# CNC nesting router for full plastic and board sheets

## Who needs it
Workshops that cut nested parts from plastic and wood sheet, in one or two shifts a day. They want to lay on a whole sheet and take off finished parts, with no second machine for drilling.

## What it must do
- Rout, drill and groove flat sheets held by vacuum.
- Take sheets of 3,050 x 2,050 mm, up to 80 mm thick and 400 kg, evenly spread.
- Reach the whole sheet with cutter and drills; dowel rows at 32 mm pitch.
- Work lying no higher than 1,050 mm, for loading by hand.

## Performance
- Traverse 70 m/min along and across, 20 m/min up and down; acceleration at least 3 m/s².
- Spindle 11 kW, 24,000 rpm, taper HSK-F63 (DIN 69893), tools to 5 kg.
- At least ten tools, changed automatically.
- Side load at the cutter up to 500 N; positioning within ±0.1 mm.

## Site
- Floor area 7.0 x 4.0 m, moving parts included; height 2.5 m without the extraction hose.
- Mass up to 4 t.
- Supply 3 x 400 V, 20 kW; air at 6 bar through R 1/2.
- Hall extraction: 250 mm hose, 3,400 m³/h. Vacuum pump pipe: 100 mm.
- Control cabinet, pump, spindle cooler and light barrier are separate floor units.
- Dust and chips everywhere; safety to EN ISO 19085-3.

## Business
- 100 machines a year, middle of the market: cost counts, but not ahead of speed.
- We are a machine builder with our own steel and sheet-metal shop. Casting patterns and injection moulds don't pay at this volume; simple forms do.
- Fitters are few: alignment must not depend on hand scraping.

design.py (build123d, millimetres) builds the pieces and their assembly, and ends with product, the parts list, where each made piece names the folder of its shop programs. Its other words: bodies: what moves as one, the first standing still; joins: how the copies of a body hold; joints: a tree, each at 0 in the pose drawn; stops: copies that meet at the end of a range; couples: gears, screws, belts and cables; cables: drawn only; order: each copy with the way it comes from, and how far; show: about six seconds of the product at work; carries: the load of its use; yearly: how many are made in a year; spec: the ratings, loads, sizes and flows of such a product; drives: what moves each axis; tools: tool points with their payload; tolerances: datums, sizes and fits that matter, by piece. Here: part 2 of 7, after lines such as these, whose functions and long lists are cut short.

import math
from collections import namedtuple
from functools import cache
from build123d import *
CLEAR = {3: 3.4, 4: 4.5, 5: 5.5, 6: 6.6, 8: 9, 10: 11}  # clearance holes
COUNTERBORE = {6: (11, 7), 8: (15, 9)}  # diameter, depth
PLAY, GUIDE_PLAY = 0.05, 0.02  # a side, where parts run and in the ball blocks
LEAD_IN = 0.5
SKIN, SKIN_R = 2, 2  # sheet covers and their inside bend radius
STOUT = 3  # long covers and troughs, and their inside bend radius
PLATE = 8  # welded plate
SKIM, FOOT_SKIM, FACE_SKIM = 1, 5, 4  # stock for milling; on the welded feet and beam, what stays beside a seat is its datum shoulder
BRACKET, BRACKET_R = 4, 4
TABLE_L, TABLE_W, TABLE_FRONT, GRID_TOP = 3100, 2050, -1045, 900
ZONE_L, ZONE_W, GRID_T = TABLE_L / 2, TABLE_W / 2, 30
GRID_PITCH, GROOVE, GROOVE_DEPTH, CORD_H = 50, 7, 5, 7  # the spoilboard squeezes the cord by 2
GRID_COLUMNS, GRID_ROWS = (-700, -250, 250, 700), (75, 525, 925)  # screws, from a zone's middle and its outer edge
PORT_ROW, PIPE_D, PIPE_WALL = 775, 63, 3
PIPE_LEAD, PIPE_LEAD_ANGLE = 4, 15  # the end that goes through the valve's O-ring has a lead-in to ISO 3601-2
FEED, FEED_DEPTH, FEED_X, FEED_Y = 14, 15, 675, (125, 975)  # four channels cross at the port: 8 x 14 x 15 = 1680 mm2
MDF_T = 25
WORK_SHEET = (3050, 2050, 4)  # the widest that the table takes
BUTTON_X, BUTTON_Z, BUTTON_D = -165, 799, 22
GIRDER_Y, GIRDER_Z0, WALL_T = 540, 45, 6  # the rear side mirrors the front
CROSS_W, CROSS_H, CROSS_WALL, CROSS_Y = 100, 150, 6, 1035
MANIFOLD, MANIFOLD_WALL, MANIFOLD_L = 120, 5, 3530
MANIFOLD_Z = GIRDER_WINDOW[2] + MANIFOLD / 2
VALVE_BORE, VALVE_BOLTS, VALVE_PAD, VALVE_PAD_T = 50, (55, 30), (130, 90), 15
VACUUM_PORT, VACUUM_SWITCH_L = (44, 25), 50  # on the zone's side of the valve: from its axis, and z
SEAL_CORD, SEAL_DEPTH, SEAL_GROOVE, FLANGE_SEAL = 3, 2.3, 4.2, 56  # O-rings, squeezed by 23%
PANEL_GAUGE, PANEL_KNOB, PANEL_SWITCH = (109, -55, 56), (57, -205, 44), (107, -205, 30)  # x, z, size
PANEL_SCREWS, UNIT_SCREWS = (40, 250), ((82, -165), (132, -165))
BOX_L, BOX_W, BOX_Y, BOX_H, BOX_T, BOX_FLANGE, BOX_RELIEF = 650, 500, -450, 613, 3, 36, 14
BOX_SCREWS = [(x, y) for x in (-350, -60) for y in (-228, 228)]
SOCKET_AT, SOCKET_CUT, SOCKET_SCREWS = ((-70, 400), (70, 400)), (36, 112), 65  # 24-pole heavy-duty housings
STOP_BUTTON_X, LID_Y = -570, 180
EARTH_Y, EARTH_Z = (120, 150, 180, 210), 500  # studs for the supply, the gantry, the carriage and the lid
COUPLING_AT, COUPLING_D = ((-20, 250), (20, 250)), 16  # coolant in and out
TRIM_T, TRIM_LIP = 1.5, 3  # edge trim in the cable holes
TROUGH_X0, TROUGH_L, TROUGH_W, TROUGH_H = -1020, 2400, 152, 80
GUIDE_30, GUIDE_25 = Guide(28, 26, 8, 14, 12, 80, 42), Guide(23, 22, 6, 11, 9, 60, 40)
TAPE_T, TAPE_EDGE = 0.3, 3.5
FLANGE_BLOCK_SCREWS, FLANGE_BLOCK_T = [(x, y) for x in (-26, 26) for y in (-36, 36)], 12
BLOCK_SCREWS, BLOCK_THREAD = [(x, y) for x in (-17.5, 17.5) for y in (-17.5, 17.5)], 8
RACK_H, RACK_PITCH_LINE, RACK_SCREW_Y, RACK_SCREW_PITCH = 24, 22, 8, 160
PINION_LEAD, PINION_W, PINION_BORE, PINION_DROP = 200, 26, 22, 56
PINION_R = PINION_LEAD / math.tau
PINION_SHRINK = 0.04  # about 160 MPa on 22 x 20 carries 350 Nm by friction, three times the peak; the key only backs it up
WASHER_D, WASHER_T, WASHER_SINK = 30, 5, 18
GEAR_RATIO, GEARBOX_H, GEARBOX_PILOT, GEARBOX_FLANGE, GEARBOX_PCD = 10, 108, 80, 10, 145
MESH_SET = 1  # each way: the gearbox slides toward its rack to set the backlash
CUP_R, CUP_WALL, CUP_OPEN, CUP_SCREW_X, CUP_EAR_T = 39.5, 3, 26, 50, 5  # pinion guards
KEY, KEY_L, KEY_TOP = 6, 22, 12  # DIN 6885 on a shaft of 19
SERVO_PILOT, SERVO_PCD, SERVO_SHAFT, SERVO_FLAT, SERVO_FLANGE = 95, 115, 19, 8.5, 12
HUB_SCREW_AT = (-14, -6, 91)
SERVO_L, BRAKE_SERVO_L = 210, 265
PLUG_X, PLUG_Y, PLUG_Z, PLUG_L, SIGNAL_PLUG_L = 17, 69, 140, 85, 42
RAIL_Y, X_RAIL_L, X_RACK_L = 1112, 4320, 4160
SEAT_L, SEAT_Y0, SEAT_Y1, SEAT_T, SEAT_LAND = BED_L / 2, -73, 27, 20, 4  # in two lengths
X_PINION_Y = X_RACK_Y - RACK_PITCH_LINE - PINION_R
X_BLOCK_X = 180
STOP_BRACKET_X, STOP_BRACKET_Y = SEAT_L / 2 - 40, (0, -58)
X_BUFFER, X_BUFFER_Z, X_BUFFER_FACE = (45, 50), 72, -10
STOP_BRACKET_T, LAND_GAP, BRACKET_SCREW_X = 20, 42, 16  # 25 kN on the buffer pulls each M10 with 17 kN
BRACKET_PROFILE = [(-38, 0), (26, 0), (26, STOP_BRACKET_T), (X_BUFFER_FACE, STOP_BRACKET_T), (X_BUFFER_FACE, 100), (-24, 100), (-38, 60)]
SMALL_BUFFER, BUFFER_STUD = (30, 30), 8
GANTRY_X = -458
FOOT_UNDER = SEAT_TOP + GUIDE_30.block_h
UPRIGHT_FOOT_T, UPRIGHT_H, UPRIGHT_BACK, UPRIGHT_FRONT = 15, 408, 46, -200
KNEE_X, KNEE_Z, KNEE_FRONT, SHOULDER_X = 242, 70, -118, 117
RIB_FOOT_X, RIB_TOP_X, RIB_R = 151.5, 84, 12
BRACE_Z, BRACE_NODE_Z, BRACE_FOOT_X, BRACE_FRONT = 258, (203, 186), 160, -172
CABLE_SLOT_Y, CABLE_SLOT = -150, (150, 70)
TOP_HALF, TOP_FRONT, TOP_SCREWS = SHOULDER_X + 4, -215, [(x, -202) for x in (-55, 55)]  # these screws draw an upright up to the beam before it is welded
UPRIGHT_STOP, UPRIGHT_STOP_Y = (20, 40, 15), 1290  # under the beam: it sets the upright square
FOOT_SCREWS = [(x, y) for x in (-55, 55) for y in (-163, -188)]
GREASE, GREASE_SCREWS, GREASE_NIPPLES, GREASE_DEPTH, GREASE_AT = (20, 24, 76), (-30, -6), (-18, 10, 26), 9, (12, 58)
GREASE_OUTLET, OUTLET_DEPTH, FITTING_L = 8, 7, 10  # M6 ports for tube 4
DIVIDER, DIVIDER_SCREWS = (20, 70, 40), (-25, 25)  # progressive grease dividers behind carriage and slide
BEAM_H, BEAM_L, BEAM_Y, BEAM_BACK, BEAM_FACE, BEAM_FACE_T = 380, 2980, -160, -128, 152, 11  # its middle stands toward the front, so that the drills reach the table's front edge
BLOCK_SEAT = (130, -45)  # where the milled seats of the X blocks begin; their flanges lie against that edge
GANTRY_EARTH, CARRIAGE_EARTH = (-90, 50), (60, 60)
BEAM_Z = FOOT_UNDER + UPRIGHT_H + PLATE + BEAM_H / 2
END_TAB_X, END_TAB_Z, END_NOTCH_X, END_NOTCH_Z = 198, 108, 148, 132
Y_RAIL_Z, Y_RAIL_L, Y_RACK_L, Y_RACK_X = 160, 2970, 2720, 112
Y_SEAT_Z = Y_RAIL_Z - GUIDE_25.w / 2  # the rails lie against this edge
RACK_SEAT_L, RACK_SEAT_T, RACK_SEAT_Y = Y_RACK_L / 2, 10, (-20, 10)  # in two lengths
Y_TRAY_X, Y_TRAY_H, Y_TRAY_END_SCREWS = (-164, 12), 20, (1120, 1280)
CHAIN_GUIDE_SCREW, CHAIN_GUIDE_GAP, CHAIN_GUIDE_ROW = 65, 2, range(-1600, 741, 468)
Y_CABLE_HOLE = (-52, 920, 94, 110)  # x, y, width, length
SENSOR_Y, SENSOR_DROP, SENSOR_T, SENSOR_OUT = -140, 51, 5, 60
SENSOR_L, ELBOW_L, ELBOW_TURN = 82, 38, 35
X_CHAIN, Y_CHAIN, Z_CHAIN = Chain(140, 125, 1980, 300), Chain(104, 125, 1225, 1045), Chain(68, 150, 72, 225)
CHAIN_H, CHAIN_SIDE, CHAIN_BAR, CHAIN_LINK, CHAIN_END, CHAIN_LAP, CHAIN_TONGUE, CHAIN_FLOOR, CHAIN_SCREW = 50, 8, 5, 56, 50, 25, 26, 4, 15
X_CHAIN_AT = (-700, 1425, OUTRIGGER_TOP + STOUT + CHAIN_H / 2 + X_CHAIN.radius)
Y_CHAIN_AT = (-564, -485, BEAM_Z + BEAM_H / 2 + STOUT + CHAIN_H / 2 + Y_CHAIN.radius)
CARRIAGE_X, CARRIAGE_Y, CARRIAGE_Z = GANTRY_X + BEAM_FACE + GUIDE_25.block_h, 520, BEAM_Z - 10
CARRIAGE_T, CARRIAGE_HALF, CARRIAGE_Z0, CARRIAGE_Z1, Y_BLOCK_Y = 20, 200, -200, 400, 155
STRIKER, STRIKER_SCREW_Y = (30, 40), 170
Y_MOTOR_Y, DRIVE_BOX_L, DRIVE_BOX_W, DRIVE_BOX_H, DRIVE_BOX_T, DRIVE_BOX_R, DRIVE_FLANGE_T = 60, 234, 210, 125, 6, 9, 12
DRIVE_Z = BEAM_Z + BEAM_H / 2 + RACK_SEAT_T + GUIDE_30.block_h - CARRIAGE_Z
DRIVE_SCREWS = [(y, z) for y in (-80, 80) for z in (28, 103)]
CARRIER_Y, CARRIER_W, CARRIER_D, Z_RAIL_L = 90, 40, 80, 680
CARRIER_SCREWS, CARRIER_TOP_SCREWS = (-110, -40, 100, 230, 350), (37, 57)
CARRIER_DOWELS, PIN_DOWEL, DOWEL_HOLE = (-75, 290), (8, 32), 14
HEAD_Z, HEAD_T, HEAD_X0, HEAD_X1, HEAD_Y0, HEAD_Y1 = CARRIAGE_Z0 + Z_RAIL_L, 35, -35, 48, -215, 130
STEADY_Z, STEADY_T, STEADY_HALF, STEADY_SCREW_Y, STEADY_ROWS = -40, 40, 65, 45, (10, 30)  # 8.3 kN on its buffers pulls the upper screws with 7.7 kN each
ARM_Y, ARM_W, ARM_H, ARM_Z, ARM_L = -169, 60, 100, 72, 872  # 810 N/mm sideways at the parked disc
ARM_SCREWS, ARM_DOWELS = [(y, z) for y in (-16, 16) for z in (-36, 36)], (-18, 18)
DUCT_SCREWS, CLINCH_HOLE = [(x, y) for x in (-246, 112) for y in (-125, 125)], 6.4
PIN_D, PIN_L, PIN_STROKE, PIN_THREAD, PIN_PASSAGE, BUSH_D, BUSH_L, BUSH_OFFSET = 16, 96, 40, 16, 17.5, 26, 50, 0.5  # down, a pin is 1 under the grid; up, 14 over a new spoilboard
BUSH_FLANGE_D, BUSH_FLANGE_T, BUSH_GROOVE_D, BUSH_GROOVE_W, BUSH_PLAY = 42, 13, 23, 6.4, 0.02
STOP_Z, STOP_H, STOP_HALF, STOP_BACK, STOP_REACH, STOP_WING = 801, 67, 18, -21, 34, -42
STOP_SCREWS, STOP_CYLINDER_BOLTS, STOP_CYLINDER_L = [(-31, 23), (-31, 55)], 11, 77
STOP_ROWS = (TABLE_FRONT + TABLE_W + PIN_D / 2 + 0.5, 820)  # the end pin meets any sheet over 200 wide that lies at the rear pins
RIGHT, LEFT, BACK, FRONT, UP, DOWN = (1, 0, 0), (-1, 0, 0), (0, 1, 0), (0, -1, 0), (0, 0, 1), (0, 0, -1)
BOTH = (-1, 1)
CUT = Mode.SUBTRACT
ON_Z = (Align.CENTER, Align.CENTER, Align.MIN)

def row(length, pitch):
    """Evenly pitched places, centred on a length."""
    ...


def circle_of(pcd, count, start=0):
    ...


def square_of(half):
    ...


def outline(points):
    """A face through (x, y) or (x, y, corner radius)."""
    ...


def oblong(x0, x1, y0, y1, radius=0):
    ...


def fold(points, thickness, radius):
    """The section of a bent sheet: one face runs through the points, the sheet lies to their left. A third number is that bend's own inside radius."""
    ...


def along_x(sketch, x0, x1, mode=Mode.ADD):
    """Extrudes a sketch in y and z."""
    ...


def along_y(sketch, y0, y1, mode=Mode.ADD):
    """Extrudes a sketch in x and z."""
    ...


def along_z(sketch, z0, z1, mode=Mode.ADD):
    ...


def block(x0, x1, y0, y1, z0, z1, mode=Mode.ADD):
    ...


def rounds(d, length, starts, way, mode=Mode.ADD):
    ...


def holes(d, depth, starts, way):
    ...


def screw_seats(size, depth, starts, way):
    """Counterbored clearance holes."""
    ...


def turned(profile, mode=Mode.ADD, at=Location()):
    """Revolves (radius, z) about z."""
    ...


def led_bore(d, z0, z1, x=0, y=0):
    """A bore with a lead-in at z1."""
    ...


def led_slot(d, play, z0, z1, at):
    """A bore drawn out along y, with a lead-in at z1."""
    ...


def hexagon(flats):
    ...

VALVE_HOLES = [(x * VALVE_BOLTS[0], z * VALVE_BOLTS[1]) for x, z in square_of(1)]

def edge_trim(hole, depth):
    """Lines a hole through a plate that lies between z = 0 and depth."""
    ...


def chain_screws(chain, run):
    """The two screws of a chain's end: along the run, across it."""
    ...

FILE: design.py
@cache
def make_air_unit():
    """Shut-off valve, filter, regulator and pressure switch; from the panel's corner."""
    size = PANEL_SWITCH[2] / 2
    with BuildPart() as unit:
        block(25, 190, STOUT, 70, -235, -150)
        block(80, 140, 32, 70, -150, -30)
        rounds(48, 110, [(160, 36, -235)], DOWN)
        rounds(22, 25, [(190, 45, -195)], RIGHT)  # inlet R 1/2
        along_y(Pos(*PANEL_SWITCH[:2]) * oblong(-size, size, -size, size, 1), -3, STOUT)
        along_y(Pos(*PANEL_SWITCH[:2]) * oblong(2 - size, size - 2, 2 - size, size - 2), -3, -2, CUT)
        holes(5, 12, [(x, STOUT, z) for x, z in UNIT_SCREWS], BACK)
        holes(10, 12, [(x, y, z) for (x, z, _), y in ((PANEL_GAUGE, 32), (PANEL_KNOB, STOUT))], BACK)
    return unit.part


@cache
def make_air_gauge():
    r = PANEL_GAUGE[2] / 2
    with BuildPart() as gauge:
        turned([(0, -42), (5, -42), (5, -32), (r, -32), (r, 0), (r + 4, 0), (r + 3, 5), (r - 3, 5), (r - 3, 2), (r - 1, 2), (r - 1, -3), (0, -3)])
    return gauge.part


@cache
def make_gauge_dial():
    with BuildPart() as dial:
        Cylinder(PANEL_GAUGE[2] / 2 - 1, 5, align=ON_Z)
        along_z(outline([(-5, -3), (-3, -5), (16, 16)]), 5, 6)
        for turn in range(-135, 136, 45):
            along_z(Rot(0, 0, turn) * oblong(-0.4, 0.4, 20, 25), 4.6, 5, CUT)
    return dial.part


@cache
def make_air_knob():
    r = PANEL_KNOB[2] / 2
    with BuildPart() as knob:
        turned([(0, -12), (5, -12), (5, -STOUT), (r - 2, -STOUT), (r - 3, 14), (0, 14)])
        along_z(oblong(-r, r, -6, 6, 4), 6, 28)
    return knob.part


@cache
def make_supply_box():
    """Front and end; its open side is welded to the bed's left end."""
    half, neck = BOX_W / 2, BOX_H - BOX_RELIEF
    with BuildPart() as box:
        along_z(fold([(-BOX_L, half), (-BOX_L, -half), (0, -half)], BOX_T, BOX_T), 0, neck)
        along_x(fold([(BOX_FLANGE - half, BOX_H), (-half, BOX_H), (-half, neck)], BOX_T, BOX_T), BOX_RELIEF - BOX_L, 0)
        block(-BOX_L, BOX_T - BOX_L, BOX_RELIEF - half, half, neck, BOX_H)
        holes(CLINCH_HOLE, BOX_T, [(x, y, BOX_H) for x, y in BOX_SCREWS if y < 0], DOWN)
        for y, z in SOCKET_AT:
            along_x(Pos(y, z) * oblong(-SOCKET_CUT[0] / 2, SOCKET_CUT[0] / 2, -SOCKET_CUT[1] / 2, SOCKET_CUT[1] / 2, 2), -BOX_L, BOX_T - BOX_L, CUT)
        holes(CLEAR[6], BOX_T, [(-BOX_L, y, EARTH_Z) for y in EARTH_Y], RIGHT)
        holes(COUPLING_D + 0.5, BOX_T, [(-BOX_L, y, z) for y, z in COUPLING_AT], RIGHT)
        holes(CLEAR[4], BOX_T, [(-BOX_L, y + dy, z + dz) for y, z in SOCKET_AT for dy, dz in SOCKET_HOLES], RIGHT)
    return box.part


@cache
def make_supply_back():
    half = BOX_W / 2
    with BuildPart() as back:
        along_x(fold([(half, 0), (half, BOX_H), (half - BOX_FLANGE, BOX_H)], BOX_T, BOX_T), BOX_T - BOX_L, 0)
        holes(CLINCH_HOLE, BOX_T, [(x, y, BOX_H) for x, y in BOX_SCREWS if y > 0], DOWN)
    return back.part


@cache
def make_supply_floor():
    half = BOX_W / 2 - BOX_T
    with BuildPart() as floor:
        along_z(outline([(0, -half), (0, half), (BOX_T - BOX_L, half), (BOX_T - BOX_L, -half, BOX_T + 1)]), 0, BOX_T)
    return floor.part


SOCKET_HOLES = [(y, side * SOCKET_SCREWS) for y in (-16, 16) for side in BOTH]


@cache
def make_supply_lid():
    with BuildPart() as lid:
        along_z(oblong(-BOX_L, -1, -BOX_W / 2, BOX_W / 2, 6), 0, SKIN)
        holes(CLEAR[5], SKIN, [(x, y, 0) for x, y in BOX_SCREWS], UP)
        holes(BUTTON_D + 0.5, SKIN, [(STOP_BUTTON_X, -LID_Y, 0)], UP)
        holes(CLEAR[6], SKIN, [(STOP_BUTTON_X, LID_Y, 0)], UP)
    return lid.part


@cache
def make_earth_lug():
    with BuildPart() as lug:
        along_z(oblong(-6, 6, -6, 14, 3), 0, 1)
        along_y(Pos(0, 3.5) * Face(Wire.make_circle(3.4)), 11, 24)
        holes(6.4, 1, [(0, 0, 0)], UP)
    return lug.part


@cache
def make_coolant_coupling():
    """From the wall's outside."""
    r = COUPLING_D / 2
    with BuildPart() as coupling:
        turned([(0, -26), (6, -26), (6, -18), (r, -18), (r, 6), (9, 6), (9, 16), (10.5, 16), (10.5, 34), (0, 34)])
        along_z(hexagon(22), 0, 6)
        holes(6, 60, [(0, 0, -26)], UP)
    return coupling.part


@cache
def make_supply_socket():
    with BuildPart() as socket:
        along_x(oblong(-22, 22, -71, 71, 4), -4, 0)
        along_x(oblong(-20, 20, -59, 59, 5), -29, -4)
        block(0, 22, -17, 17, -55, 55)
        block(-29, -12, -17, 17, -55, 55, CUT)
        block(-29, -22, 17, 20, -5, 5, CUT)  # key
        holes(CLEAR[4], 4, [(0, y, z) for y, z in SOCKET_HOLES], LEFT)
    return socket.part


# ---------------------------------------------------------------- table

GROOVES_X = [GRID_PITCH * k - ZONE_L / 2 for k in range(1, int(ZONE_L / GRID_PITCH))]
GROOVES_Y = [GRID_PITCH * k for k in range(1, int(ZONE_W / GRID_PITCH) + 1)]
GRID_SCREWS = [(x, y) for x in GRID_COLUMNS for y in GRID_ROWS]
GRID_SEAT_DEPTH = 16
FEEDS = [channel for side in BOTH for off_port in [side * GRID_PITCH / 2] for channel in (
    (off_port - FEED / 2, off_port + FEED / 2, *FEED_Y), (-FEED_X, FEED_X, PORT_ROW + off_port - FEED / 2, PORT_ROW + off_port + FEED / 2))]


@cache
def make_grid_plate():
    """One vacuum zone, from the middle of its outer top edge."""
    between = lambda start, grooves, end: zip([start, *(g + GROOVE / 2 for g in grooves)], [*(g - GROOVE / 2 for g in grooves), end])
    pads = [oblong(*x, *y).outer_wire() for x in between(-ZONE_L / 2, GROOVES_X, ZONE_L / 2) for y in between(0, GROOVES_Y, ZONE_W)]
    with BuildPart() as plate:
        block(-ZONE_L / 2, ZONE_L / 2, 0, ZONE_W, -GRID_T, 0)
        holes(CLEAR[6], GRID_T, [(x, y, 0) for x, y in GRID_SCREWS], DOWN)
        holes(COUNTERBORE[6][0], GRID_SEAT_DEPTH, [(x, y, 0) for x, y in GRID_SCREWS], DOWN)
        holes(PIPE_D + 0.2, GRID_T, [(0, PORT_ROW, 0)], DOWN)
        along_z(Face(oblong(-ZONE_L, ZONE_L, -GROOVE, ZONE_W + GROOVE).outer_wire(), pads), -GROOVE_DEPTH, 0, CUT)
        for channel in FEEDS:
            along_z(oblong(*channel, FEED / 2), -FEED_DEPTH, 0, CUT)
    return plate.part


@cache
def make_sealing_cord():
    """It lies in the outermost grooves."""
    half = GROOVE / 2
    with BuildPart() as cord:
        block(GROOVES_X[0] - half, GROOVES_X[-1] + half, GROOVES_Y[0] - half, GROOVES_Y[-1] + half, -GROOVE_DEPTH, CORD_H - GROOVE_DEPTH)
        block(GROOVES_X[0] + half, GROOVES_X[-1] - half, GROOVES_Y[0] + half, GROOVES_Y[-1] - half, -GROOVE_DEPTH, CORD_H - GROOVE_DEPTH, CUT)
    return cord.part


@cache
def make_spoilboard():  # in two strips
    with BuildPart() as board:
        Box(TABLE_L, ZONE_W, MDF_T, align=ON_Z)
    return board.part


@cache
def make_work_sheet():
    with BuildPart() as sheet:
        Box(*WORK_SHEET, align=Align.MIN)
    return sheet.part


VALVE_REACH, VALVE_SOCKET_Z, SOCKET_SEAL_Z = ZONE_W - PORT_ROW - MANIFOLD / 2 - VALVE_PAD_T, 45, 65
VACUUM_SWITCH_AT = (0, -VALVE_REACH - VACUUM_PORT[0], VACUUM_PORT[1])


@cache
def make_zone_valve():
    """From its flange on the manifold's pad; the drop pipe is pushed into its socket."""
    inside, (w, h) = (FLANGE_SEAL + SEAL_CORD - SEAL_GROOVE) / 2, VALVE_PAD
    with BuildPart() as valve:
        along_y(oblong(-w / 2, w / 2, -h / 2, h / 2, 6), -10, 0)
        rounds(20, VACUUM_PORT[0], [VACUUM_SWITCH_AT], BACK)
        rounds(60, VALVE_REACH, [(0, 0, 0)], FRONT)
        rounds(80, 120, [(0, -VALVE_REACH, -45)], UP)
        rounds(92, 85, [(0, -VALVE_REACH, -45)], DOWN)  # actuator
        holes(VALVE_BORE, VALVE_REACH, [(0, 0, 0)], FRONT)
        holes(PIPE_D - 2 * PIPE_WALL, 110, [(0, -VALVE_REACH, -35)], UP)
        holes(10, VACUUM_PORT[0], [VACUUM_SWITCH_AT], BACK)
        holes(PIPE_D + 0.5, 30, [(0, -VALVE_REACH, VALVE_SOCKET_Z)], UP)
        holes(PIPE_D + 2 * SEAL_DEPTH, SEAL_GROOVE, [(0, -VALVE_REACH, SOCKET_SEAL_Z - SEAL_GROOVE / 2)], UP)
        turned([(inside, 0), (inside + SEAL_GROOVE, 0), (inside + SEAL_GROOVE, SEAL_DEPTH), (inside, SEAL_DEPTH)], CUT, Rot(90, 0, 0))
        holes(CLEAR[6], 10, [(x, 0, z) for x, z in VALVE_HOLES], FRONT)
    return valve.part


@cache
def make_vacuum_switch():
    with BuildPart() as switch:
        turned([(0, -9), (5, -9), (5, 0), (8, 0), (8, 8), (10, 8), (10, VACUUM_SWITCH_L - 10), (4, VACUUM_SWITCH_L), (0, VACUUM_SWITCH_L)])
        along_z(hexagon(17), 0, 8)
    return switch.part


@cache
def make_drop_pipe():
    """From its end in the valve's socket."""
    r, length = PIPE_D / 2, GRID_TOP - FEED_DEPTH - MANIFOLD_Z - VALVE_SOCKET_Z
    with BuildPart() as tube:
        turned([(r - PIPE_WALL, 0), (r - PIPE_LEAD * math.tan(math.radians(PIPE_LEAD_ANGLE)), 0), (r, PIPE_LEAD), (r, length), (r - PIPE_WALL, length)])
    return tube.part


BUSH_Z, PIN_Z, BUSH_SET_Z = STOP_H - BUSH_L, 2, 42


@cache
def make_stop_block():
    with BuildPart() as part:
        block(STOP_BACK, STOP_REACH, STOP_WING, CROSS_Y - STOP_ROWS[0], BUSH_FLANGE_T, STOP_H)
        led_bore(BUSH_D, STOP_H, BUSH_FLANGE_T, BUSH_OFFSET)
        holes(CLEAR[6], STOP_REACH - STOP_BACK, [(STOP_BACK, y, z) for y, z in STOP_SCREWS], RIGHT)
        holes(6, -STOP_BACK, [(STOP_BACK, 0, BUSH_SET_Z)], RIGHT)
    return part.part


@cache
def make_eccentric_bush():
    """It carries pin and cylinder, which turn with it when the stop is set; a set screw in its groove clamps it."""
    r, flange, groove = BUSH_D / 2 - BUSH_PLAY, BUSH_FLANGE_D / 2, BUSH_GROOVE_D / 2
    z0, z1 = (BUSH_SET_Z + side * BUSH_GROOVE_W / 2 for side in BOTH)
    with BuildPart() as bush:
        turned([(0, 0), (flange - LEAD_IN, 0), (flange, LEAD_IN), (flange, BUSH_FLANGE_T), (r, BUSH_FLANGE_T), (r, z0), (groove, z0), (groove, z1), (r, z1), (r, STOP_H - LEAD_IN), (r - LEAD_IN, STOP_H), (0, STOP_H)])
        holes(PIN_D, STOP_H, [(-BUSH_OFFSET, 0, 0)], UP)
        turned([(0, 0), (PIN_PASSAGE / 2, 0), (PIN_PASSAGE / 2, BUSH_Z), (0, BUSH_Z + 0.3 * PIN_PASSAGE)], CUT, Pos(-BUSH_OFFSET))
        holes(4, 7, [(x - BUSH_OFFSET, y, 0) for x, y in square_of(STOP_CYLINDER_BOLTS)], UP)
    return bush.part


@cache
def make_stop_pin():
    r = PIN_D / 2 - 0.04
    with BuildPart() as pin:
        turned([(0, 0), (r - LEAD_IN, 0), (r, LEAD_IN), (r, PIN_L - 1), (r - 1, PIN_L), (0, PIN_L)])
        holes(8, PIN_THREAD, [(0, 0, 0)], UP)
    return pin.part


@cache
def make_stop_cylinder():
    """Compact cylinder to ISO 21287, bore 20."""
    with BuildPart() as body:
        along_z(oblong(-STOP_HALF, STOP_HALF, -STOP_HALF, STOP_HALF, 4), -STOP_CYLINDER_L, 0)
        holes(20 + 2 * PLAY, 12 + PIN_STROKE, [(0, 0, -15)], DOWN)
        holes(10 + 2 * PLAY, 15, [(0, 0, 0)], DOWN)
        holes(CLEAR[4], STOP_CYLINDER_L, [(x, y, 0) for x, y in square_of(STOP_CYLINDER_BOLTS)], DOWN)
        holes(7.5, 12, [(x, y, -STOP_CYLINDER_L) for x, y in square_of(STOP_CYLINDER_BOLTS)], UP)
    return body.part


@cache
def make_stop_piston():
    top = -15 - PIN_STROKE
    with BuildPart() as piston:
        turned([(0, top - 12), (10, top - 12), (10, top), (5, top), (5, PIN_Z), (4, PIN_Z), (4, PIN_Z + 13), (0, PIN_Z + 13)])
    return piston.part


@cache
def make_buffer_bracket():
    """From its underside, midway between rail and rack; it straddles the seat's land."""
    middle = STOP_BRACKET_Y[1] / 2
    with BuildPart() as bracket:
        along_y(outline(BRACKET_PROFILE), middle - 14, 14 - middle)
        block(BRACKET_PROFILE[0][0], BRACKET_PROFILE[1][0], -LAND_GAP / 2, LAND_GAP / 2, 0, SEAT_LAND + 1, CUT)
        holes(CLEAR[10], STOP_BRACKET_T, [(BRACKET_SCREW_X, side * middle, 0) for side in BOTH], UP)
        holes(8, 12, [(X_BUFFER_FACE, 0, X_BUFFER_Z)], LEFT)
    return bracket.part


def buffer(d, length, tip):
    with BuildPart() as rubber:
        turned([(0, -BUFFER_STUD), (4, -BUFFER_STUD), (4, 0), (d / 2, 0), (d / 2, length / 4), (tip / 2, length, 3), (0, length)])
    return rubber.part


@cache
def make_large_buffer():
    return buffer(*X_BUFFER, 20)


@cache
def make_small_buffer():
    return buffer(*SMALL_BUFFER, 22)


# ---------------------------------------------------------------- guides, drives, chains


def rail_section(guide, play=0.0):
    w, h = guide.w / 2 + play, guide.h
    half = [(w, 0), (w, h - 18 + play), (w - 3, h - 15 + play), (w - 3, h - 11 - play), (w, h - 8 - play), (w, h - 2.5 + play), (w - 2.5, h + play)]
    return outline(half + [(-y, z) for y, z in half[::-1]])


def rail(guide, length):
    tops = [(x, 0, guide.h) for x in row(length, guide.pitch)]
    with BuildPart() as part:
        along_x(rail_section(guide), -length / 2, length / 2)
        block(-length / 2, length / 2, TAPE_EDGE - guide.w / 2, guide.w / 2 - TAPE_EDGE, guide.h - TAPE_T, guide.h, CUT)
        holes(CLEAR[guide.screw], guide.h, tops, DOWN)
        holes(guide.bore_d, guide.bore_depth, tops, DOWN)
    return part.part


def rail_tape(guide, length):
    with BuildPart() as tape:
        block(-length / 2, length / 2, TAPE_EDGE - guide.w / 2, guide.w / 2 - TAPE_EDGE, guide.h - TAPE_T, guide.h)
    return tape.part


@cache
def make_x_rail():
    return rail(GUIDE_30, X_RAIL_L)


@cache
def make_y_rail():
    return rail(GUIDE_25, Y_RAIL_L)


@cache
def make_z_rail():
    return rail(GUIDE_25, Z_RAIL_L)


@cache
def make_x_tape():
    return rail_tape(GUIDE_30, X_RAIL_L)


@cache
def make_y_tape():
    return rail_tape(GUIDE_25, Y_RAIL_L)


@cache
def make_z_tape():
    return rail_tape(GUIDE_25, Z_RAIL_L)


@cache
def make_flange_block():
    top = GUIDE_30.block_h
    with BuildPart() as part:
        along_x(oblong(-29, 29, 6, top - 2, 2), -48.7, 48.7)
        block(-35, 35, -45, 45, top - FLANGE_BLOCK_T, top)
        rounds(7, 8, [(48.7, 0, 33)], RIGHT)  # fitting for a grease line of 4
        along_x(rail_section(GUIDE_30, GUIDE_PLAY), -50, 50, CUT)
        holes(CLEAR[8], FLANGE_BLOCK_T, [(x, y, top) for x, y in FLANGE_BLOCK_SCREWS], DOWN)
    return part.part


@cache
def make_ball_block():
    top = GUIDE_25.block_h
    with BuildPart() as part:
        along_x(oblong(-23, 23, 6, top - 2, 2), -42, 42)
        block(-29, 29, -24, 24, 5.5, top)
        rounds(7, 8, [(42, 0, 30)], RIGHT)  # fitting for a grease line of 4
        along_x(rail_section(GUIDE_25, GUIDE_PLAY), -45, 45, CUT)
        holes(6, BLOCK_THREAD, [(x, y, top) for x, y in BLOCK_SCREWS], DOWN)
    return part.part


X_RACK_SCREWS, Y_RACK_SCREWS = row(X_RACK_L, RACK_SCREW_PITCH), [side * RACK_SEAT_L / 2 + x for side in BOTH for x in row(RACK_SEAT_L, RACK_SCREW_PITCH)]


def rack(length, screws):
    """From the middle of its back lower edge."""
    with BuildPart() as part:  # its lengths are drawn as one, and rack and pinion without teeth, to their pitch lines
        block(-length / 2, length / 2, -RACK_PITCH_LINE, 0, 0, RACK_H)
        screw_seats(6, RACK_H, [(x, -RACK_SCREW_Y, RACK_H) for x in screws], DOWN)
    return part.part


@cache
def make_x_rack():
    return rack(X_RACK_L, X_RACK_SCREWS)


@cache
def make_y_rack():
    return rack(Y_RACK_L, Y_RACK_SCREWS)


@cache
def make_pinion():
    with BuildPart() as pinion:
        Cylinder(PINION_R - 0.1, PINION_W, align=ON_Z)
        holes(PINION_BORE, PINION_W, [(0, 0, 0)], UP)
        holes(WASHER_D + 1, WASHER_T, [(0, 0, 0)], UP)
        block(0, 13.8, -3, 3, 0, PINION_W, CUT)  # keyway to DIN 6885
    return pinion.part


@cache
def make_pinion_washer():
    r = WASHER_D / 2
    with BuildPart() as washer:
        turned([(WASHER_SINK / 2, 0), (r - LEAD_IN, 0), (r, LEAD_IN), (r, WASHER_T), (CLEAR[8] / 2, WASHER_T), (CLEAR[8] / 2, (WASHER_SINK - CLEAR[8]) / 2)])
    return washer.part


CUP_SCREWS = [(side * CUP_SCREW_X, 0) for side in BOTH]


def pinion_guard(depth, floor):
    """From its top, on the pinion's axis; it is open toward the rack."""
    with BuildPart() as guard:
        rounds(2 * CUP_R, depth, [(0, 0, 0)], DOWN)
        along_z(oblong(-CUP_SCREW_X - 9, CUP_SCREW_X + 9, -9, 9, 6), -CUP_EAR_T, 0)
        holes(2 * (CUP_R - CUP_WALL), depth - floor, [(0, 0, 0)], DOWN)
        block(-CUP_R, CUP_R, CUP_OPEN, CUP_R, -depth, 0, CUT)
        holes(CLEAR[5], CUP_EAR_T, [(x, y, 0) for x, y in CUP_SCREWS], DOWN)
    return guard.part


@cache
def make_x_pinion_guard():
    return pinion_guard(PINION_DROP - UPRIGHT_FOOT_T - FOOT_SKIM + 2 * CUP_WALL, CUP_WALL)


@cache
def make_y_pinion_guard():
    return pinion_guard(PINION_DROP - UPRIGHT_FOOT_T - 1, 0)


GEARBOX_SCREWS, SERVO_SCREWS = circle_of(GEARBOX_PCD, 8, 22.5), circle_of(SERVO_PCD, 4, 45)


def gearbox_output(play=0.0):
    return [(0, PINION_W - PINION_DROP), (17.5 + play, PINION_W - PINION_DROP), (17.5 + play, 12 - play), (30 + play, 12 - play), (30 + play, 58.5 + play), (0, 58.5 + play)]


def gearbox_input(play=0.0):
    bottom, top = (58, GEARBOX_H) if play else (58.7, 102)
    return [(0, bottom), (26 + play, bottom), (26 + play, 68 + play), (22 + play, 68 + play), (22 + play, top), (0, top)]


@cache
def make_gearbox():
    """From the underside of its flange."""
    pilot, slot = GEARBOX_PILOT / 2 - 0.02, CLEAR[6] / 2
    with BuildPart() as case:
        turned([(0, -8), (pilot - 1, -8), (pilot, -7), (pilot, 0), (79, 0), (79, GEARBOX_FLANGE), (50, GEARBOX_FLANGE), (50, 34), (54, 36), (54, 52), (50, 54), (50, 72), (0, 72)])
        along_z(oblong(-55, 55, -55, 55, 10), 72, GEARBOX_H)
        turned(gearbox_output(PLAY), CUT)
        turned(gearbox_input(PLAY), CUT)
        led_bore(SERVO_PILOT, GEARBOX_H - 4, GEARBOX_H)
        for x, y in GEARBOX_SCREWS:
            along_z(Pos(x, y) * oblong(-slot, slot, -slot - MESH_SET, slot + MESH_SET, slot), 0, GEARBOX_FLANGE, CUT)
        holes(8, 16, [(x, y, GEARBOX_H) for x, y in SERVO_SCREWS], DOWN)
        holes(10, 55, [HUB_SCREW_AT], FRONT)
    return case.part


PINION_SHAFT_END = WASHER_T + 0.5 - PINION_DROP


@cache
def make_gearbox_shaft():
    with BuildPart() as shaft:
        turned(gearbox_output())
        rounds(PINION_BORE + PINION_SHRINK, PINION_W, [(0, 0, PINION_SHAFT_END)], UP)
        block(0, 13.5, -3, 3, PINION_SHAFT_END + 2, PINION_W - PINION_DROP - 2)  # key
        holes(8, 19, [(0, 0, PINION_SHAFT_END)], UP)
    return shaft.part


def flatted_shaft(z0, z1, mode=Mode.ADD):
    side = math.sqrt((SERVO_SHAFT / 2) ** 2 - SERVO_FLAT ** 2)
    ends = (SERVO_FLAT, side), (SERVO_FLAT, -side)
    along_z(Face(Wire([Edge.make_three_point_arc(ends[0], (-SERVO_SHAFT / 2, 0), ends[1]), Edge.make_line(*ends[::-1])])), z0, z1, mode)


@cache
def make_gearbox_hub():
    with BuildPart() as hub:
        turned(gearbox_input())
        flatted_shaft(66, 102, CUT)
        block(-26, 0, -1, 1, 58, 102, CUT)  # slit
        holes(9, 16, [HUB_SCREW_AT], FRONT)
        holes(CLEAR[5], 6, [HUB_SCREW_AT], BACK)
        holes(5, 26, [HUB_SCREW_AT], BACK)
    return hub.part


def rotor_profile(play=0.0):
    return [(0, -3), (12.5 + play, -3), (12.5 + play, 30 - play), (28 + play, 30 - play), (28 + play, 140 + play), (10 + play, 140 + play), (10 + play, 165 + play), (0, 165 + play)]


def servo(length):
    """From its flange; the sockets face -y."""
    pilot = SERVO_PILOT / 2 - 0.02
    with BuildPart() as case:
        along_z(oblong(-52.5, 52.5, -52.5, 52.5, 8), 0, SERVO_FLANGE)
        along_z(outline([(x, y, 6) for x, y in circle_of(108, 8, 22.5)]), SERVO_FLANGE, length - 50)
        block(-32, 32, -50, 0, PLUG_Z - 16, PLUG_Z + 16)
        turned([(0, length - 50), (48, length - 50), (48, length, 10), (0, length)])
        turned([(0, -3), (pilot - LEAD_IN, -3), (pilot, -2.5), (pilot, 0), (0, 0)])
        rounds(23, 12, [(side * PLUG_X, -50, PLUG_Z) for side in BOTH], FRONT)
        turned(rotor_profile(PLAY), CUT)
        holes(CLEAR[8], SERVO_FLANGE, [(x, y, 0) for x, y in SERVO_SCREWS], UP)
    return case.part


@cache
def make_servo():
    return servo(SERVO_L)


@cache
def make_brake_servo():
    return servo(BRAKE_SERVO_L)


@cache
def make_servo_rotor():
    with BuildPart() as rotor:
        turned(rotor_profile())
        flatted_shaft(-40, -3)
    return rotor.part


def key_seat(z, mode=Mode.ADD):
    """A parallel key on +x, from its lower end."""
    along_x(oblong(-KEY / 2, KEY / 2, z, z + KEY_L, KEY / 2), KEY_TOP - KEY, KEY_TOP, mode)


@cache
def make_pulley_key():
    with BuildPart() as key:
        key_seat(1)
    return key.part


@cache
def make_brake_servo_rotor():
    with BuildPart() as rotor:
        turned(rotor_profile())
        rounds(SERVO_SHAFT, 37, [(0, 0, -3)], DOWN)
        key_seat(HEAD_T - PULLEY_Z - 1 - KEY_L, CUT)
    return rotor.part


@cache
def make_motor_plug():
    """M23 angled plug: it goes on along +y, and its lead leaves along -z."""
    with BuildPart() as plug:
        along_y(Face(Wire.make_circle(14)), -14, 19)
        turned([(0, -PLUG_L), (9, -PLUG_L), (11, 12 - PLUG_L), (13, 12 - PLUG_L), (13, -40), (12, -38), (12, 0), (0, 0)])
        holes(23, 12, [(0, 19, 0)], FRONT)
    return plug.part


@cache
def make_signal_plug():
    """M12 plug, from the foot of its socket."""
    with BuildPart() as plug:
        turned([(6, 0), (7.5, 0), (7.5, 12), (6.5, 13), (6.5, 30), (4.5, SIGNAL_PLUG_L), (0, SIGNAL_PLUG_L), (0, 10), (6, 10)])
    return plug.part


def chain_links(chain):
    """From the middle of the bend; both runs go along +x, the fixed one below."""
    # the links are drawn as one rigid piece
    r, h, half = chain.radius, CHAIN_H / 2, chain.width / 2
    bend = round(math.pi * r / CHAIN_LINK)
    runs = [[run * (k + 1) / count for k in range(count)] for run in (chain.fixed - CHAIN_END, chain.moving - CHAIN_END) for count in [max(round(run / CHAIN_LINK), 1)]]
    pins = [(Vector(x, -r), Vector(0, -1)) for x in runs[0][::-1]]
    pins += [(out * r, out) for out in (Vector(0, -1).rotate(Axis.Z, -180 * k / bend) for k in range(bend + 1))]
    pins += [(Vector(x, r), Vector(0, 1)) for x in runs[1]]
    on_pin = lambda pin, out, on=0: pin[0] + pin[1] * out + Vector(pin[1].Y, -pin[1].X) * on
    flat = lambda corners: outline([(corner.X, corner.Y) for corner in corners])
    notches = [corner for pin in pins[1:-1] for corner in (on_pin(pin, h, -5), on_pin(pin, h - 7), on_pin(pin, h, 5))]
    cheek = flat([on_pin(pins[0], h), *notches, on_pin(pins[-1], h), *[on_pin(pin, -h) for pin in pins[::-1]]])
    levels = [(face * (h - CHAIN_FLOOR), face * (h - CHAIN_FLOOR - CHAIN_BAR)) for face in BOTH]
    bars = [Plane.XZ * flat([on_pin(a, level) * (1 - f) + on_pin(b, level) * f for level, f in ((outer, 0.3), (outer, 0.7), (inner, 0.7), (inner, 0.3))]) for a, b in zip(pins, pins[1:]) for outer, inner in levels]
    with BuildPart() as links:
        along_y(cheek, -half, CHAIN_SIDE - half)
        along_y(cheek, half - CHAIN_SIDE, half)
        extrude(bars, half - CHAIN_SIDE, both=True)
        for side in BOTH:
            for run, z in ((chain.fixed, -r), (chain.moving, r)):
                along_y(oblong(run - CHAIN_END - CHAIN_LAP - 1, run, z - CHAIN_TONGUE / 2 - PLAY, z + CHAIN_TONGUE / 2 + PLAY), *sorted((side * (half - CHAIN_SIDE / 2 - PLAY), side * half)), CUT)
    return links.part


def chain_end(chain):
    """An end bracket, from its underside at the first link, into whose cheeks its tongues reach."""
    half = chain.width / 2
    with BuildPart() as end:
        block(0, CHAIN_END, -half, half, 0, CHAIN_H)
        block(0, CHAIN_END, CHAIN_SIDE - half, half - CHAIN_SIDE, CHAIN_FLOOR, CHAIN_H, CUT)
        for side in BOTH:
            along_y(oblong(-CHAIN_LAP, 0, (CHAIN_H - CHAIN_TONGUE) / 2, (CHAIN_H + CHAIN_TONGUE) / 2), *sorted((side * (half - CHAIN_SIDE / 2), side * half)))
        with Locations(*[(CHAIN_END - 4, y, CHAIN_FLOOR) for y in row(chain.width - 2 * CHAIN_SIDE - 10, 10)]):
            Box(8, 6, 5, align=ON_Z)  # comb, to which the cables are tied
        for x, y in chain_screws(chain, CHAIN_END):
            turned([(0, 0), (3.3, 0), (3.3, CHAIN_FLOOR - 3.42), (6.72, CHAIN_FLOOR), (0, CHAIN_FLOOR)], CUT, Pos(x, y))  # countersink for M6
    return end.part


# ---------------------------------------------------------------- gantry; an upright's pieces count from the middle of its foot, over the rail

FOOT_BLOCK_SCREWS = [(side * X_BLOCK_X + x, y) for side in BOTH for x, y in FLANGE_BLOCK_SCREWS]


@cache
def make_upright_foot():
    half = [(KNEE_X, UPRIGHT_BACK + PLATE), (KNEE_X, KNEE_FRONT - 4, 6), (168, UPRIGHT_FRONT - 12, 80)]
    with BuildPart() as foot:
        along_z(outline(half + [(-p[0], *p[1:]) for p in half[::-1]]), -FOOT_SKIM, UPRIGHT_FOOT_T)
        for side in BOTH:
            along_z(oblong(*sorted((side * BLOCK_SEAT[0], side * 2 * KNEE_X)), BLOCK_SEAT[1], 2 * UPRIGHT_BACK, 8), -FOOT_SKIM, 0, CUT)
        led_slot(GEARBOX_PILOT, MESH_SET, -FOOT_SKIM, UPRIGHT_FOOT_T, Pos(0, X_PINION_Y))
        holes(5, 12, [(x, X_PINION_Y + y, -FOOT_SKIM) for x, y in CUP_SCREWS], UP)
        holes(8, UPRIGHT_FOOT_T, [(x, y, 0) for x, y in FOOT_BLOCK_SCREWS], UP)
        holes(6, UPRIGHT_FOOT_T + FOOT_SKIM, [(x, X_PINION_Y + y, -FOOT_SKIM) for x, y in GEARBOX_SCREWS] + [(x, y, -FOOT_SKIM) for x, y in FOOT_SCREWS], UP)
    return foot.part

@cache
def make_upright_back():
    half = [(KNEE_X, UPRIGHT_FOOT_T), (KNEE_X, KNEE_Z, 20), (SHOULDER_X, UPRIGHT_H)]
    with BuildPart() as plate:
        along_y(outline(half + [(-p[0], *p[1:]) for p in half[::-1]]), 0, PLATE)
        along_y(outline([(118, 85, 20), (72, 350, 20), (-72, 350, 20), (-118, 85, 20)]), 0, PLATE, CUT)
        holes(6, PLATE, [(GANTRY_EARTH[0], 0, GANTRY_EARTH[1])], BACK)
    return plate.part


def cable_slot(y):
    w, length = CABLE_SLOT
    return oblong(-w / 2, w / 2, y - length / 2, y + length / 2, 15)


@cache
def make_upright_top():
    with BuildPart() as plate:
        block(-TOP_HALF, TOP_HALF, TOP_FRONT, UPRIGHT_BACK + PLATE, 0, PLATE)
        along_z(cable_slot(CABLE_SLOT_Y), 0, PLATE, CUT)
        holes(CLEAR[10], PLATE, [(x, y, 0) for x, y in TOP_SCREWS], UP)
    return plate.part


@cache
def make_upright_stop():
    """From the middle of its top."""
    w, length, h = UPRIGHT_STOP
    with BuildPart() as stop:
        block(-w / 2, w / 2, -length / 2, length / 2, -h, 0)
        holes(CLEAR[8], h, [(0, 0, 0)], DOWN)
    return stop.part


OUTER_WAY = Vector(SHOULDER_X - KNEE_X, UPRIGHT_H - KNEE_Z)
INNER_WAY = Vector(RIB_TOP_X - RIB_FOOT_X, UPRIGHT_H - UPRIGHT_FOOT_T)


def outer_rib(greased):
    way = OUTER_WAY.normalized()
    slope = Plane((KNEE_X, 0, KNEE_Z), x_dir=BACK, z_dir=(way.Y, 0, -way.X))
    with BuildPart() as rib:
        along_y(fold([(KNEE_X, UPRIGHT_FOOT_T), (KNEE_X, KNEE_Z), (SHOULDER_X, UPRIGHT_H)], PLATE, RIB_R), KNEE_FRONT, UPRIGHT_BACK)
        extrude(slope * outline([(KNEE_FRONT, 12), (KNEE_FRONT, OUTER_WAY.length), (UPRIGHT_FRONT, OUTER_WAY.length), (BRACE_FRONT - 6, 110)]), PLATE, dir=-slope.z_dir)
        if greased:
            holes(5, PLATE, [(KNEE_X, GREASE_AT[0], GREASE_AT[1] + z) for z in GREASE_SCREWS], LEFT)
        else:
            mirror(about=Plane.YZ, mode=Mode.REPLACE)
    return rib.part


@cache
def make_right_rib():
    return outer_rib(True)


@cache
def make_left_rib():
    return outer_rib(False)


def on_outer_rib(z):
    return Vector(KNEE_X + (z - KNEE_Z) * OUTER_WAY.X / OUTER_WAY.Y - PLATE * OUTER_WAY.length / OUTER_WAY.Y, z)


def on_inner_rib(z):
    return Vector(RIB_FOOT_X + (z - UPRIGHT_FOOT_T) * INNER_WAY.X / INNER_WAY.Y + PLATE / 2 * INNER_WAY.length / INNER_WAY.Y, z)


# A strut's middle line from end to end, the run of the faces that its ends lie on, and its front edge
Strut = namedtuple("Strut", "start end start_face end_face front")
INNER_RIB = Strut(Vector(RIB_FOOT_X, UPRIGHT_FOOT_T), Vector(RIB_TOP_X, UPRIGHT_H), Vector(1, 0), Vector(1, 0), UPRIGHT_FRONT)
UPPER_BRACE = Strut(on_inner_rib(BRACE_Z), on_outer_rib(BRACE_NODE_Z[0]), INNER_WAY, OUTER_WAY, BRACE_FRONT)
LOWER_BRACE = Strut(Vector(BRACE_FOOT_X, UPRIGHT_FOOT_T), on_outer_rib(BRACE_NODE_Z[1]), Vector(1, 0), OUTER_WAY, BRACE_FRONT)


def strut_cuts(strut):
    """Length, depth, and the tangents of the two mitres."""
    way = (strut.end - strut.start).normalized()
    return (strut.end - strut.start).length, UPRIGHT_BACK - strut.front, *(way.dot(face) / way.cross(face).Z for face in (strut.start_face, strut.end_face))


def strut_bar(strut):
    length, depth, start, end = strut_cuts(strut)
    t = PLATE / 2
    with BuildPart() as bar:
        along_z(outline([(-t * start, -t), (length - t * end, -t), (length + t * end, t), (t * start, t)]), -depth / 2, depth / 2)
    return bar.part


def strut_places(strut):
    way, middle = strut.end - strut.start, Pos(0, (UPRIGHT_BACK + strut.front) / 2, 0)
    return [middle * Rot(0, 0, turn) * Plane((strut.start.X, 0, strut.start.Y), x_dir=(way.X, 0, way.Y), z_dir=FRONT).location for turn in (0, 180)]


@cache
def make_inner_rib():
    return strut_bar(INNER_RIB)


@cache
def make_upper_brace():
    return strut_bar(UPPER_BRACE)


@cache
def make_lower_brace():
    return strut_bar(LOWER_BRACE)


@cache
def make_grease_strip():
    """From the middle of its back; each nipple feeds an outlet on the side."""
    t, w, h = GREASE
    with BuildPart() as strip:
        block(0, t, -w / 2, w / 2, -h / 2, h / 2)
        holes(CLEAR[5], t, [(0, 0, z) for z in GREASE_SCREWS], RIGHT)
        holes(6, GREASE_DEPTH, [(t, 0, z) for z in GREASE_NIPPLES], LEFT)
        holes(6, OUTLET_DEPTH, [(GREASE_OUTLET, w / 2, z) for z in GREASE_NIPPLES], FRONT)
        holes(3, t - GREASE_OUTLET, [(t, 0, z) for z in GREASE_NIPPLES], LEFT)
        holes(3, w / 2, [(GREASE_OUTLET, w / 2, z) for z in GREASE_NIPPLES], FRONT)
    return strip.part


@cache
def make_grease_nipple():
    with BuildPart() as nipple:
        turned([(0, -5.5), (3, -5.5), (3, 0), (2.2, 3), (2.2, 5), (3.2, 7), (2, 9.5), (0, 9.5)])
        along_z(hexagon(7), 0, 3)
    return nipple.part


@cache
def make_grease_fitting():
    with BuildPart() as fitting:
        turned([(0, -5), (3, -5), (3, 0), (4, 0), (4, FITTING_L), (0, FITTING_L)])
        along_z(hexagon(9), 0, 5)
        holes(2.5, FITTING_L + 5, [(0, 0, -5)], UP)
    return fitting.part


@cache
def make_grease_divider():
    """From the middle of its foot; it shares one line's grease evenly among its outlets."""
    t, w, h = DIVIDER
    with BuildPart() as divider:
        along_x(oblong(-w / 2, w / 2, -h / 2, h / 2, 2), -t, 0)
        holes(CLEAR[5], t, [(0, y, 0) for y in DIVIDER_SCREWS], LEFT)
    return divider.part


Y_RAIL_SCREWS = row(Y_RAIL_L, GUIDE_25.pitch)
Y_CHAIN_X = Y_CHAIN_AT[0] - GANTRY_X
UPRIGHT_STOPS = [(TOP_HALF + UPRIGHT_STOP[0] / 2, side * UPRIGHT_STOP_Y, -BEAM_H / 2) for side in BOTH]
Y_TRAY_SCREWS = [(Y_CHAIN_X + CHAIN_GUIDE_SCREW, y) for y in (*CHAIN_GUIDE_ROW, *Y_TRAY_END_SCREWS)]
Y_CHAIN_FIXED_SCREWS = [(Y_CHAIN_X - across, Y_CHAIN_AT[1] + along) for along, across in chain_screws(Y_CHAIN, Y_CHAIN.fixed)]


def y_cable_hole(wider=0, longer=0):
    x, y, w, length = Y_CABLE_HOLE
    return Pos(x, y) * oblong(-(w + wider) / 2, (w + wider) / 2, -(length + longer) / 2, (length + longer) / 2, 15)


@cache
def make_beam_shell():
    """The beam's top, back and bottom, from its centre over the uprights."""
    front, top = BEAM_FACE - BEAM_FACE_T, BEAM_H / 2
    with BuildPart() as shell:
        along_y(fold([(front, top), (BEAM_BACK, top), (BEAM_BACK, -top), (front, -top)], PLATE, RIB_R), BEAM_Y - BEAM_L / 2, BEAM_Y + BEAM_L / 2)
        for side in BOTH:
            along_z(cable_slot(side * (RAIL_Y - CABLE_SLOT_Y)), -top, PLATE - top, CUT)
        along_z(y_cable_hole(), top - PLATE, top, CUT)
        holes(6, PLATE, [(x, y, top) for x, y in Y_TRAY_SCREWS + Y_CHAIN_FIXED_SCREWS[:1]], DOWN)
        holes(8, PLATE, UPRIGHT_STOPS, UP)
        holes(10, PLATE, [(x, side * (RAIL_Y - y), -top) for x, y in TOP_SCREWS for side in BOTH], UP)
    return shell.part


@cache
def make_beam_face():  # in two lengths
    """From the rails' seats, at the middle of the beam."""
    with BuildPart() as plate:
        block(-BEAM_FACE_T, 0, 0, BEAM_L / 2, -BEAM_H / 2, BEAM_H / 2)
        block(0, FACE_SKIM, 0, BEAM_L / 2, -Y_SEAT_Z, Y_SEAT_Z)
        holes(6, BEAM_FACE_T, [(0, y, side * Y_RAIL_Z) for y in Y_RAIL_SCREWS if y > 0 for side in BOTH], LEFT)
    return plate.part


@cache
def make_rack_seat():
    """On the beam's top, from the middle of the rack's back lower edge, which lies against its land."""
    half = RACK_SEAT_L / 2
    with BuildPart() as seat:
        block(-half, half, *RACK_SEAT_Y, -RACK_SEAT_T, 0)
        block(-half, half, 0, RACK_SEAT_Y[1], 0, SEAT_LAND)
        holes(6, RACK_SEAT_T, [(x, -RACK_SCREW_Y, 0) for x in row(RACK_SEAT_L, RACK_SCREW_PITCH)], DOWN)
    return seat.part


@cache
def make_slot_trim():
    return edge_trim(cable_slot(CABLE_SLOT_Y), 2 * PLATE)


@cache
def make_tray_trim():
    return edge_trim(y_cable_hole(), PLATE)


@cache
def make_beam_bulkhead():
    back, front, top, clip = BEAM_BACK + PLATE, BEAM_FACE - BEAM_FACE_T, BEAM_H / 2 - PLATE, 20
    with BuildPart() as plate:
        along_y(outline([(front, top), (back + clip, top), (back, top - clip), (back, clip - top), (back + clip, -top), (front, -top)]), -WALL_T / 2, WALL_T / 2)
        along_y(oblong(back + 30, front - 30, 55 - top, top - 55, 50), -WALL_T / 2, WALL_T / 2, CUT)
    return plate.part


@cache
def make_end_cover():
    """The tab stops the carriage; the blocks pass through the notches beside it."""
    top, back = BEAM_H / 2, BEAM_BACK - 2
    tab = [(END_NOTCH_X, END_NOTCH_Z, 10), (END_TAB_X, END_TAB_Z, 16)]
    with BuildPart() as cover:
        along_y(outline([(back, -top - 2, 22), (END_NOTCH_X, -top - 2), *[(x, -z, r) for x, z, r in tab], *tab[::-1], (END_NOTCH_X, top), (back, top, 6)]), -PLATE / 2, PLATE / 2)
    return cover.part


@cache
def make_chain_tray():
    x0, x1 = Y_TRAY_X
    with BuildPart() as tray:
        along_y(fold([(x0, Y_TRAY_H), (x0, 0), (x1, 0), (x1, Y_TRAY_H)], STOUT, STOUT), BEAM_Y - BEAM_L / 2 - PLATE, BEAM_Y + BEAM_L / 2 + PLATE)
        along_z(y_cable_hole(2 * TRIM_LIP + 2, 30), 0, STOUT, CUT)
        holes(CLEAR[6], STOUT, [(x, y, 0) for x, y in Y_TRAY_SCREWS + Y_CHAIN_FIXED_SCREWS], UP)
    return tray.part


@cache
def make_chain_guide():
    """From the middle of the Y chain's track; the tray's wall guides its other side."""
    face = Y_CHAIN.width / 2 + CHAIN_GUIDE_GAP
    with BuildPart() as guide:
        along_y(fold([(face, Y_TRAY_H - STOUT), (face, 0), (CHAIN_GUIDE_SCREW + 12, 0)], SKIN, SKIN_R), CHAIN_GUIDE_ROW[0] - 40, CHAIN_GUIDE_ROW[-1] + 40)
        holes(CLEAR[6], SKIN, [(CHAIN_GUIDE_SCREW, y, 0) for y in CHAIN_GUIDE_ROW], UP)
    return guide.part


X_ARM_DROP = FOOT_UNDER - FOOT_SKIM - X_CHAIN_AT[2] - X_CHAIN.radius + CHAIN_H / 2
X_ARM_SCREWS = [(GANTRY_X - X_CHAIN_AT[0] - along, RAIL_Y - X_CHAIN_AT[1] - across) for along, across in chain_screws(X_CHAIN, X_CHAIN.moving)]


@cache
def make_chain_arm():
    """Under the rear foot, over the apron and down to the X chain."""
    web, tip = RAIL_Y - X_CHAIN_AT[1] + TROUGH_W / 2 + 5, RAIL_Y - X_CHAIN_AT[1] - X_CHAIN.width / 2
    with BuildPart() as arm:
        along_x(fold([(FOOT_SCREWS[0][1] + 12, 0), (web, 0), (web, -X_ARM_DROP), (tip, -X_ARM_DROP)], BRACKET, BRACKET_R), -70, 70)
        holes(CLEAR[6], BRACKET, [(x, y, 0) for x, y in FOOT_SCREWS], DOWN)
        holes(CLEAR[6], BRACKET, [(x, y, -X_ARM_DROP) for x, y in X_ARM_SCREWS], DOWN)
    return arm.part


@cache
def make_sensor_bracket():
    with BuildPart() as bracket:
        along_x(fold([(SENSOR_Y, -SENSOR_DROP - 16), (SENSOR_Y, 0), (FOOT_SCREWS[1][1] - 11, 0)], SENSOR_T, SENSOR_T), -15, 15)
        holes(CLEAR[6], SENSOR_T, [(0, y, 0) for _, y in FOOT_SCREWS[:2]], DOWN)
        holes(12.5, SENSOR_T, [(0, SENSOR_Y, -SENSOR_DROP)], FRONT)
    return bracket.part


@cache
def make_home_switch():
    """From its sensing face."""
    with BuildPart() as switch:
        turned([(0, -SENSOR_L), (6, -SENSOR_L), (6, -16), (4.5, -16), (4.5, 0), (0, 0)])
    return switch.part


@cache
def make_switch_plug():
    """Angled M12 plug, from the end of its socket; the lead leaves along x."""
    with BuildPart() as plug:
        turned([(6, 6), (7.5, 6), (7.5, -5), (6.5, -6), (6.5, -22, 3), (0, -22), (0, 0), (6, 0)])
        turned([(0, 0), (6, 0), (6, 20), (4, ELBOW_L), (0, ELBOW_L)], at=Plane((0, 0, -13), z_dir=RIGHT).location)
    return plug.part


# ---------------------------------------------------------------- carriage and Z axis

Y_BLOCKS = [(side * Y_BLOCK_Y, BEAM_Z - CARRIAGE_Z + up * Y_RAIL_Z) for up in BOTH for side in BOTH]
Y_BLOCK_SCREWS = [(y + dy, z + dz) for y, z in Y_BLOCKS for dy, dz in BLOCK_SCREWS]
CARRIER_BOLTS = [(side * CARRIER_Y, z) for side in BOTH for z in CARRIER_SCREWS]
STEADY_BOLTS = [(side * STEADY_SCREW_Y, STEADY_Z + z) for side in BOTH for z in STEADY_ROWS]
ARM_BOLTS = [(ARM_Y + y, ARM_Z + z) for y, z in ARM_SCREWS]
CARRIAGE_DOWELS = [(side * CARRIER_Y, z) for side in BOTH for z in CARRIER_DOWELS] + [(ARM_Y, ARM_Z + z) for z in ARM_DOWELS]
DRIVE_BOLTS = [(Y_MOTOR_Y + y, DRIVE_Z + UPRIGHT_FOOT_T + z) for y, z in DRIVE_SCREWS]
STRIKER_BOLTS = [(side * STRIKER_SCREW_Y, 0) for side in BOTH]
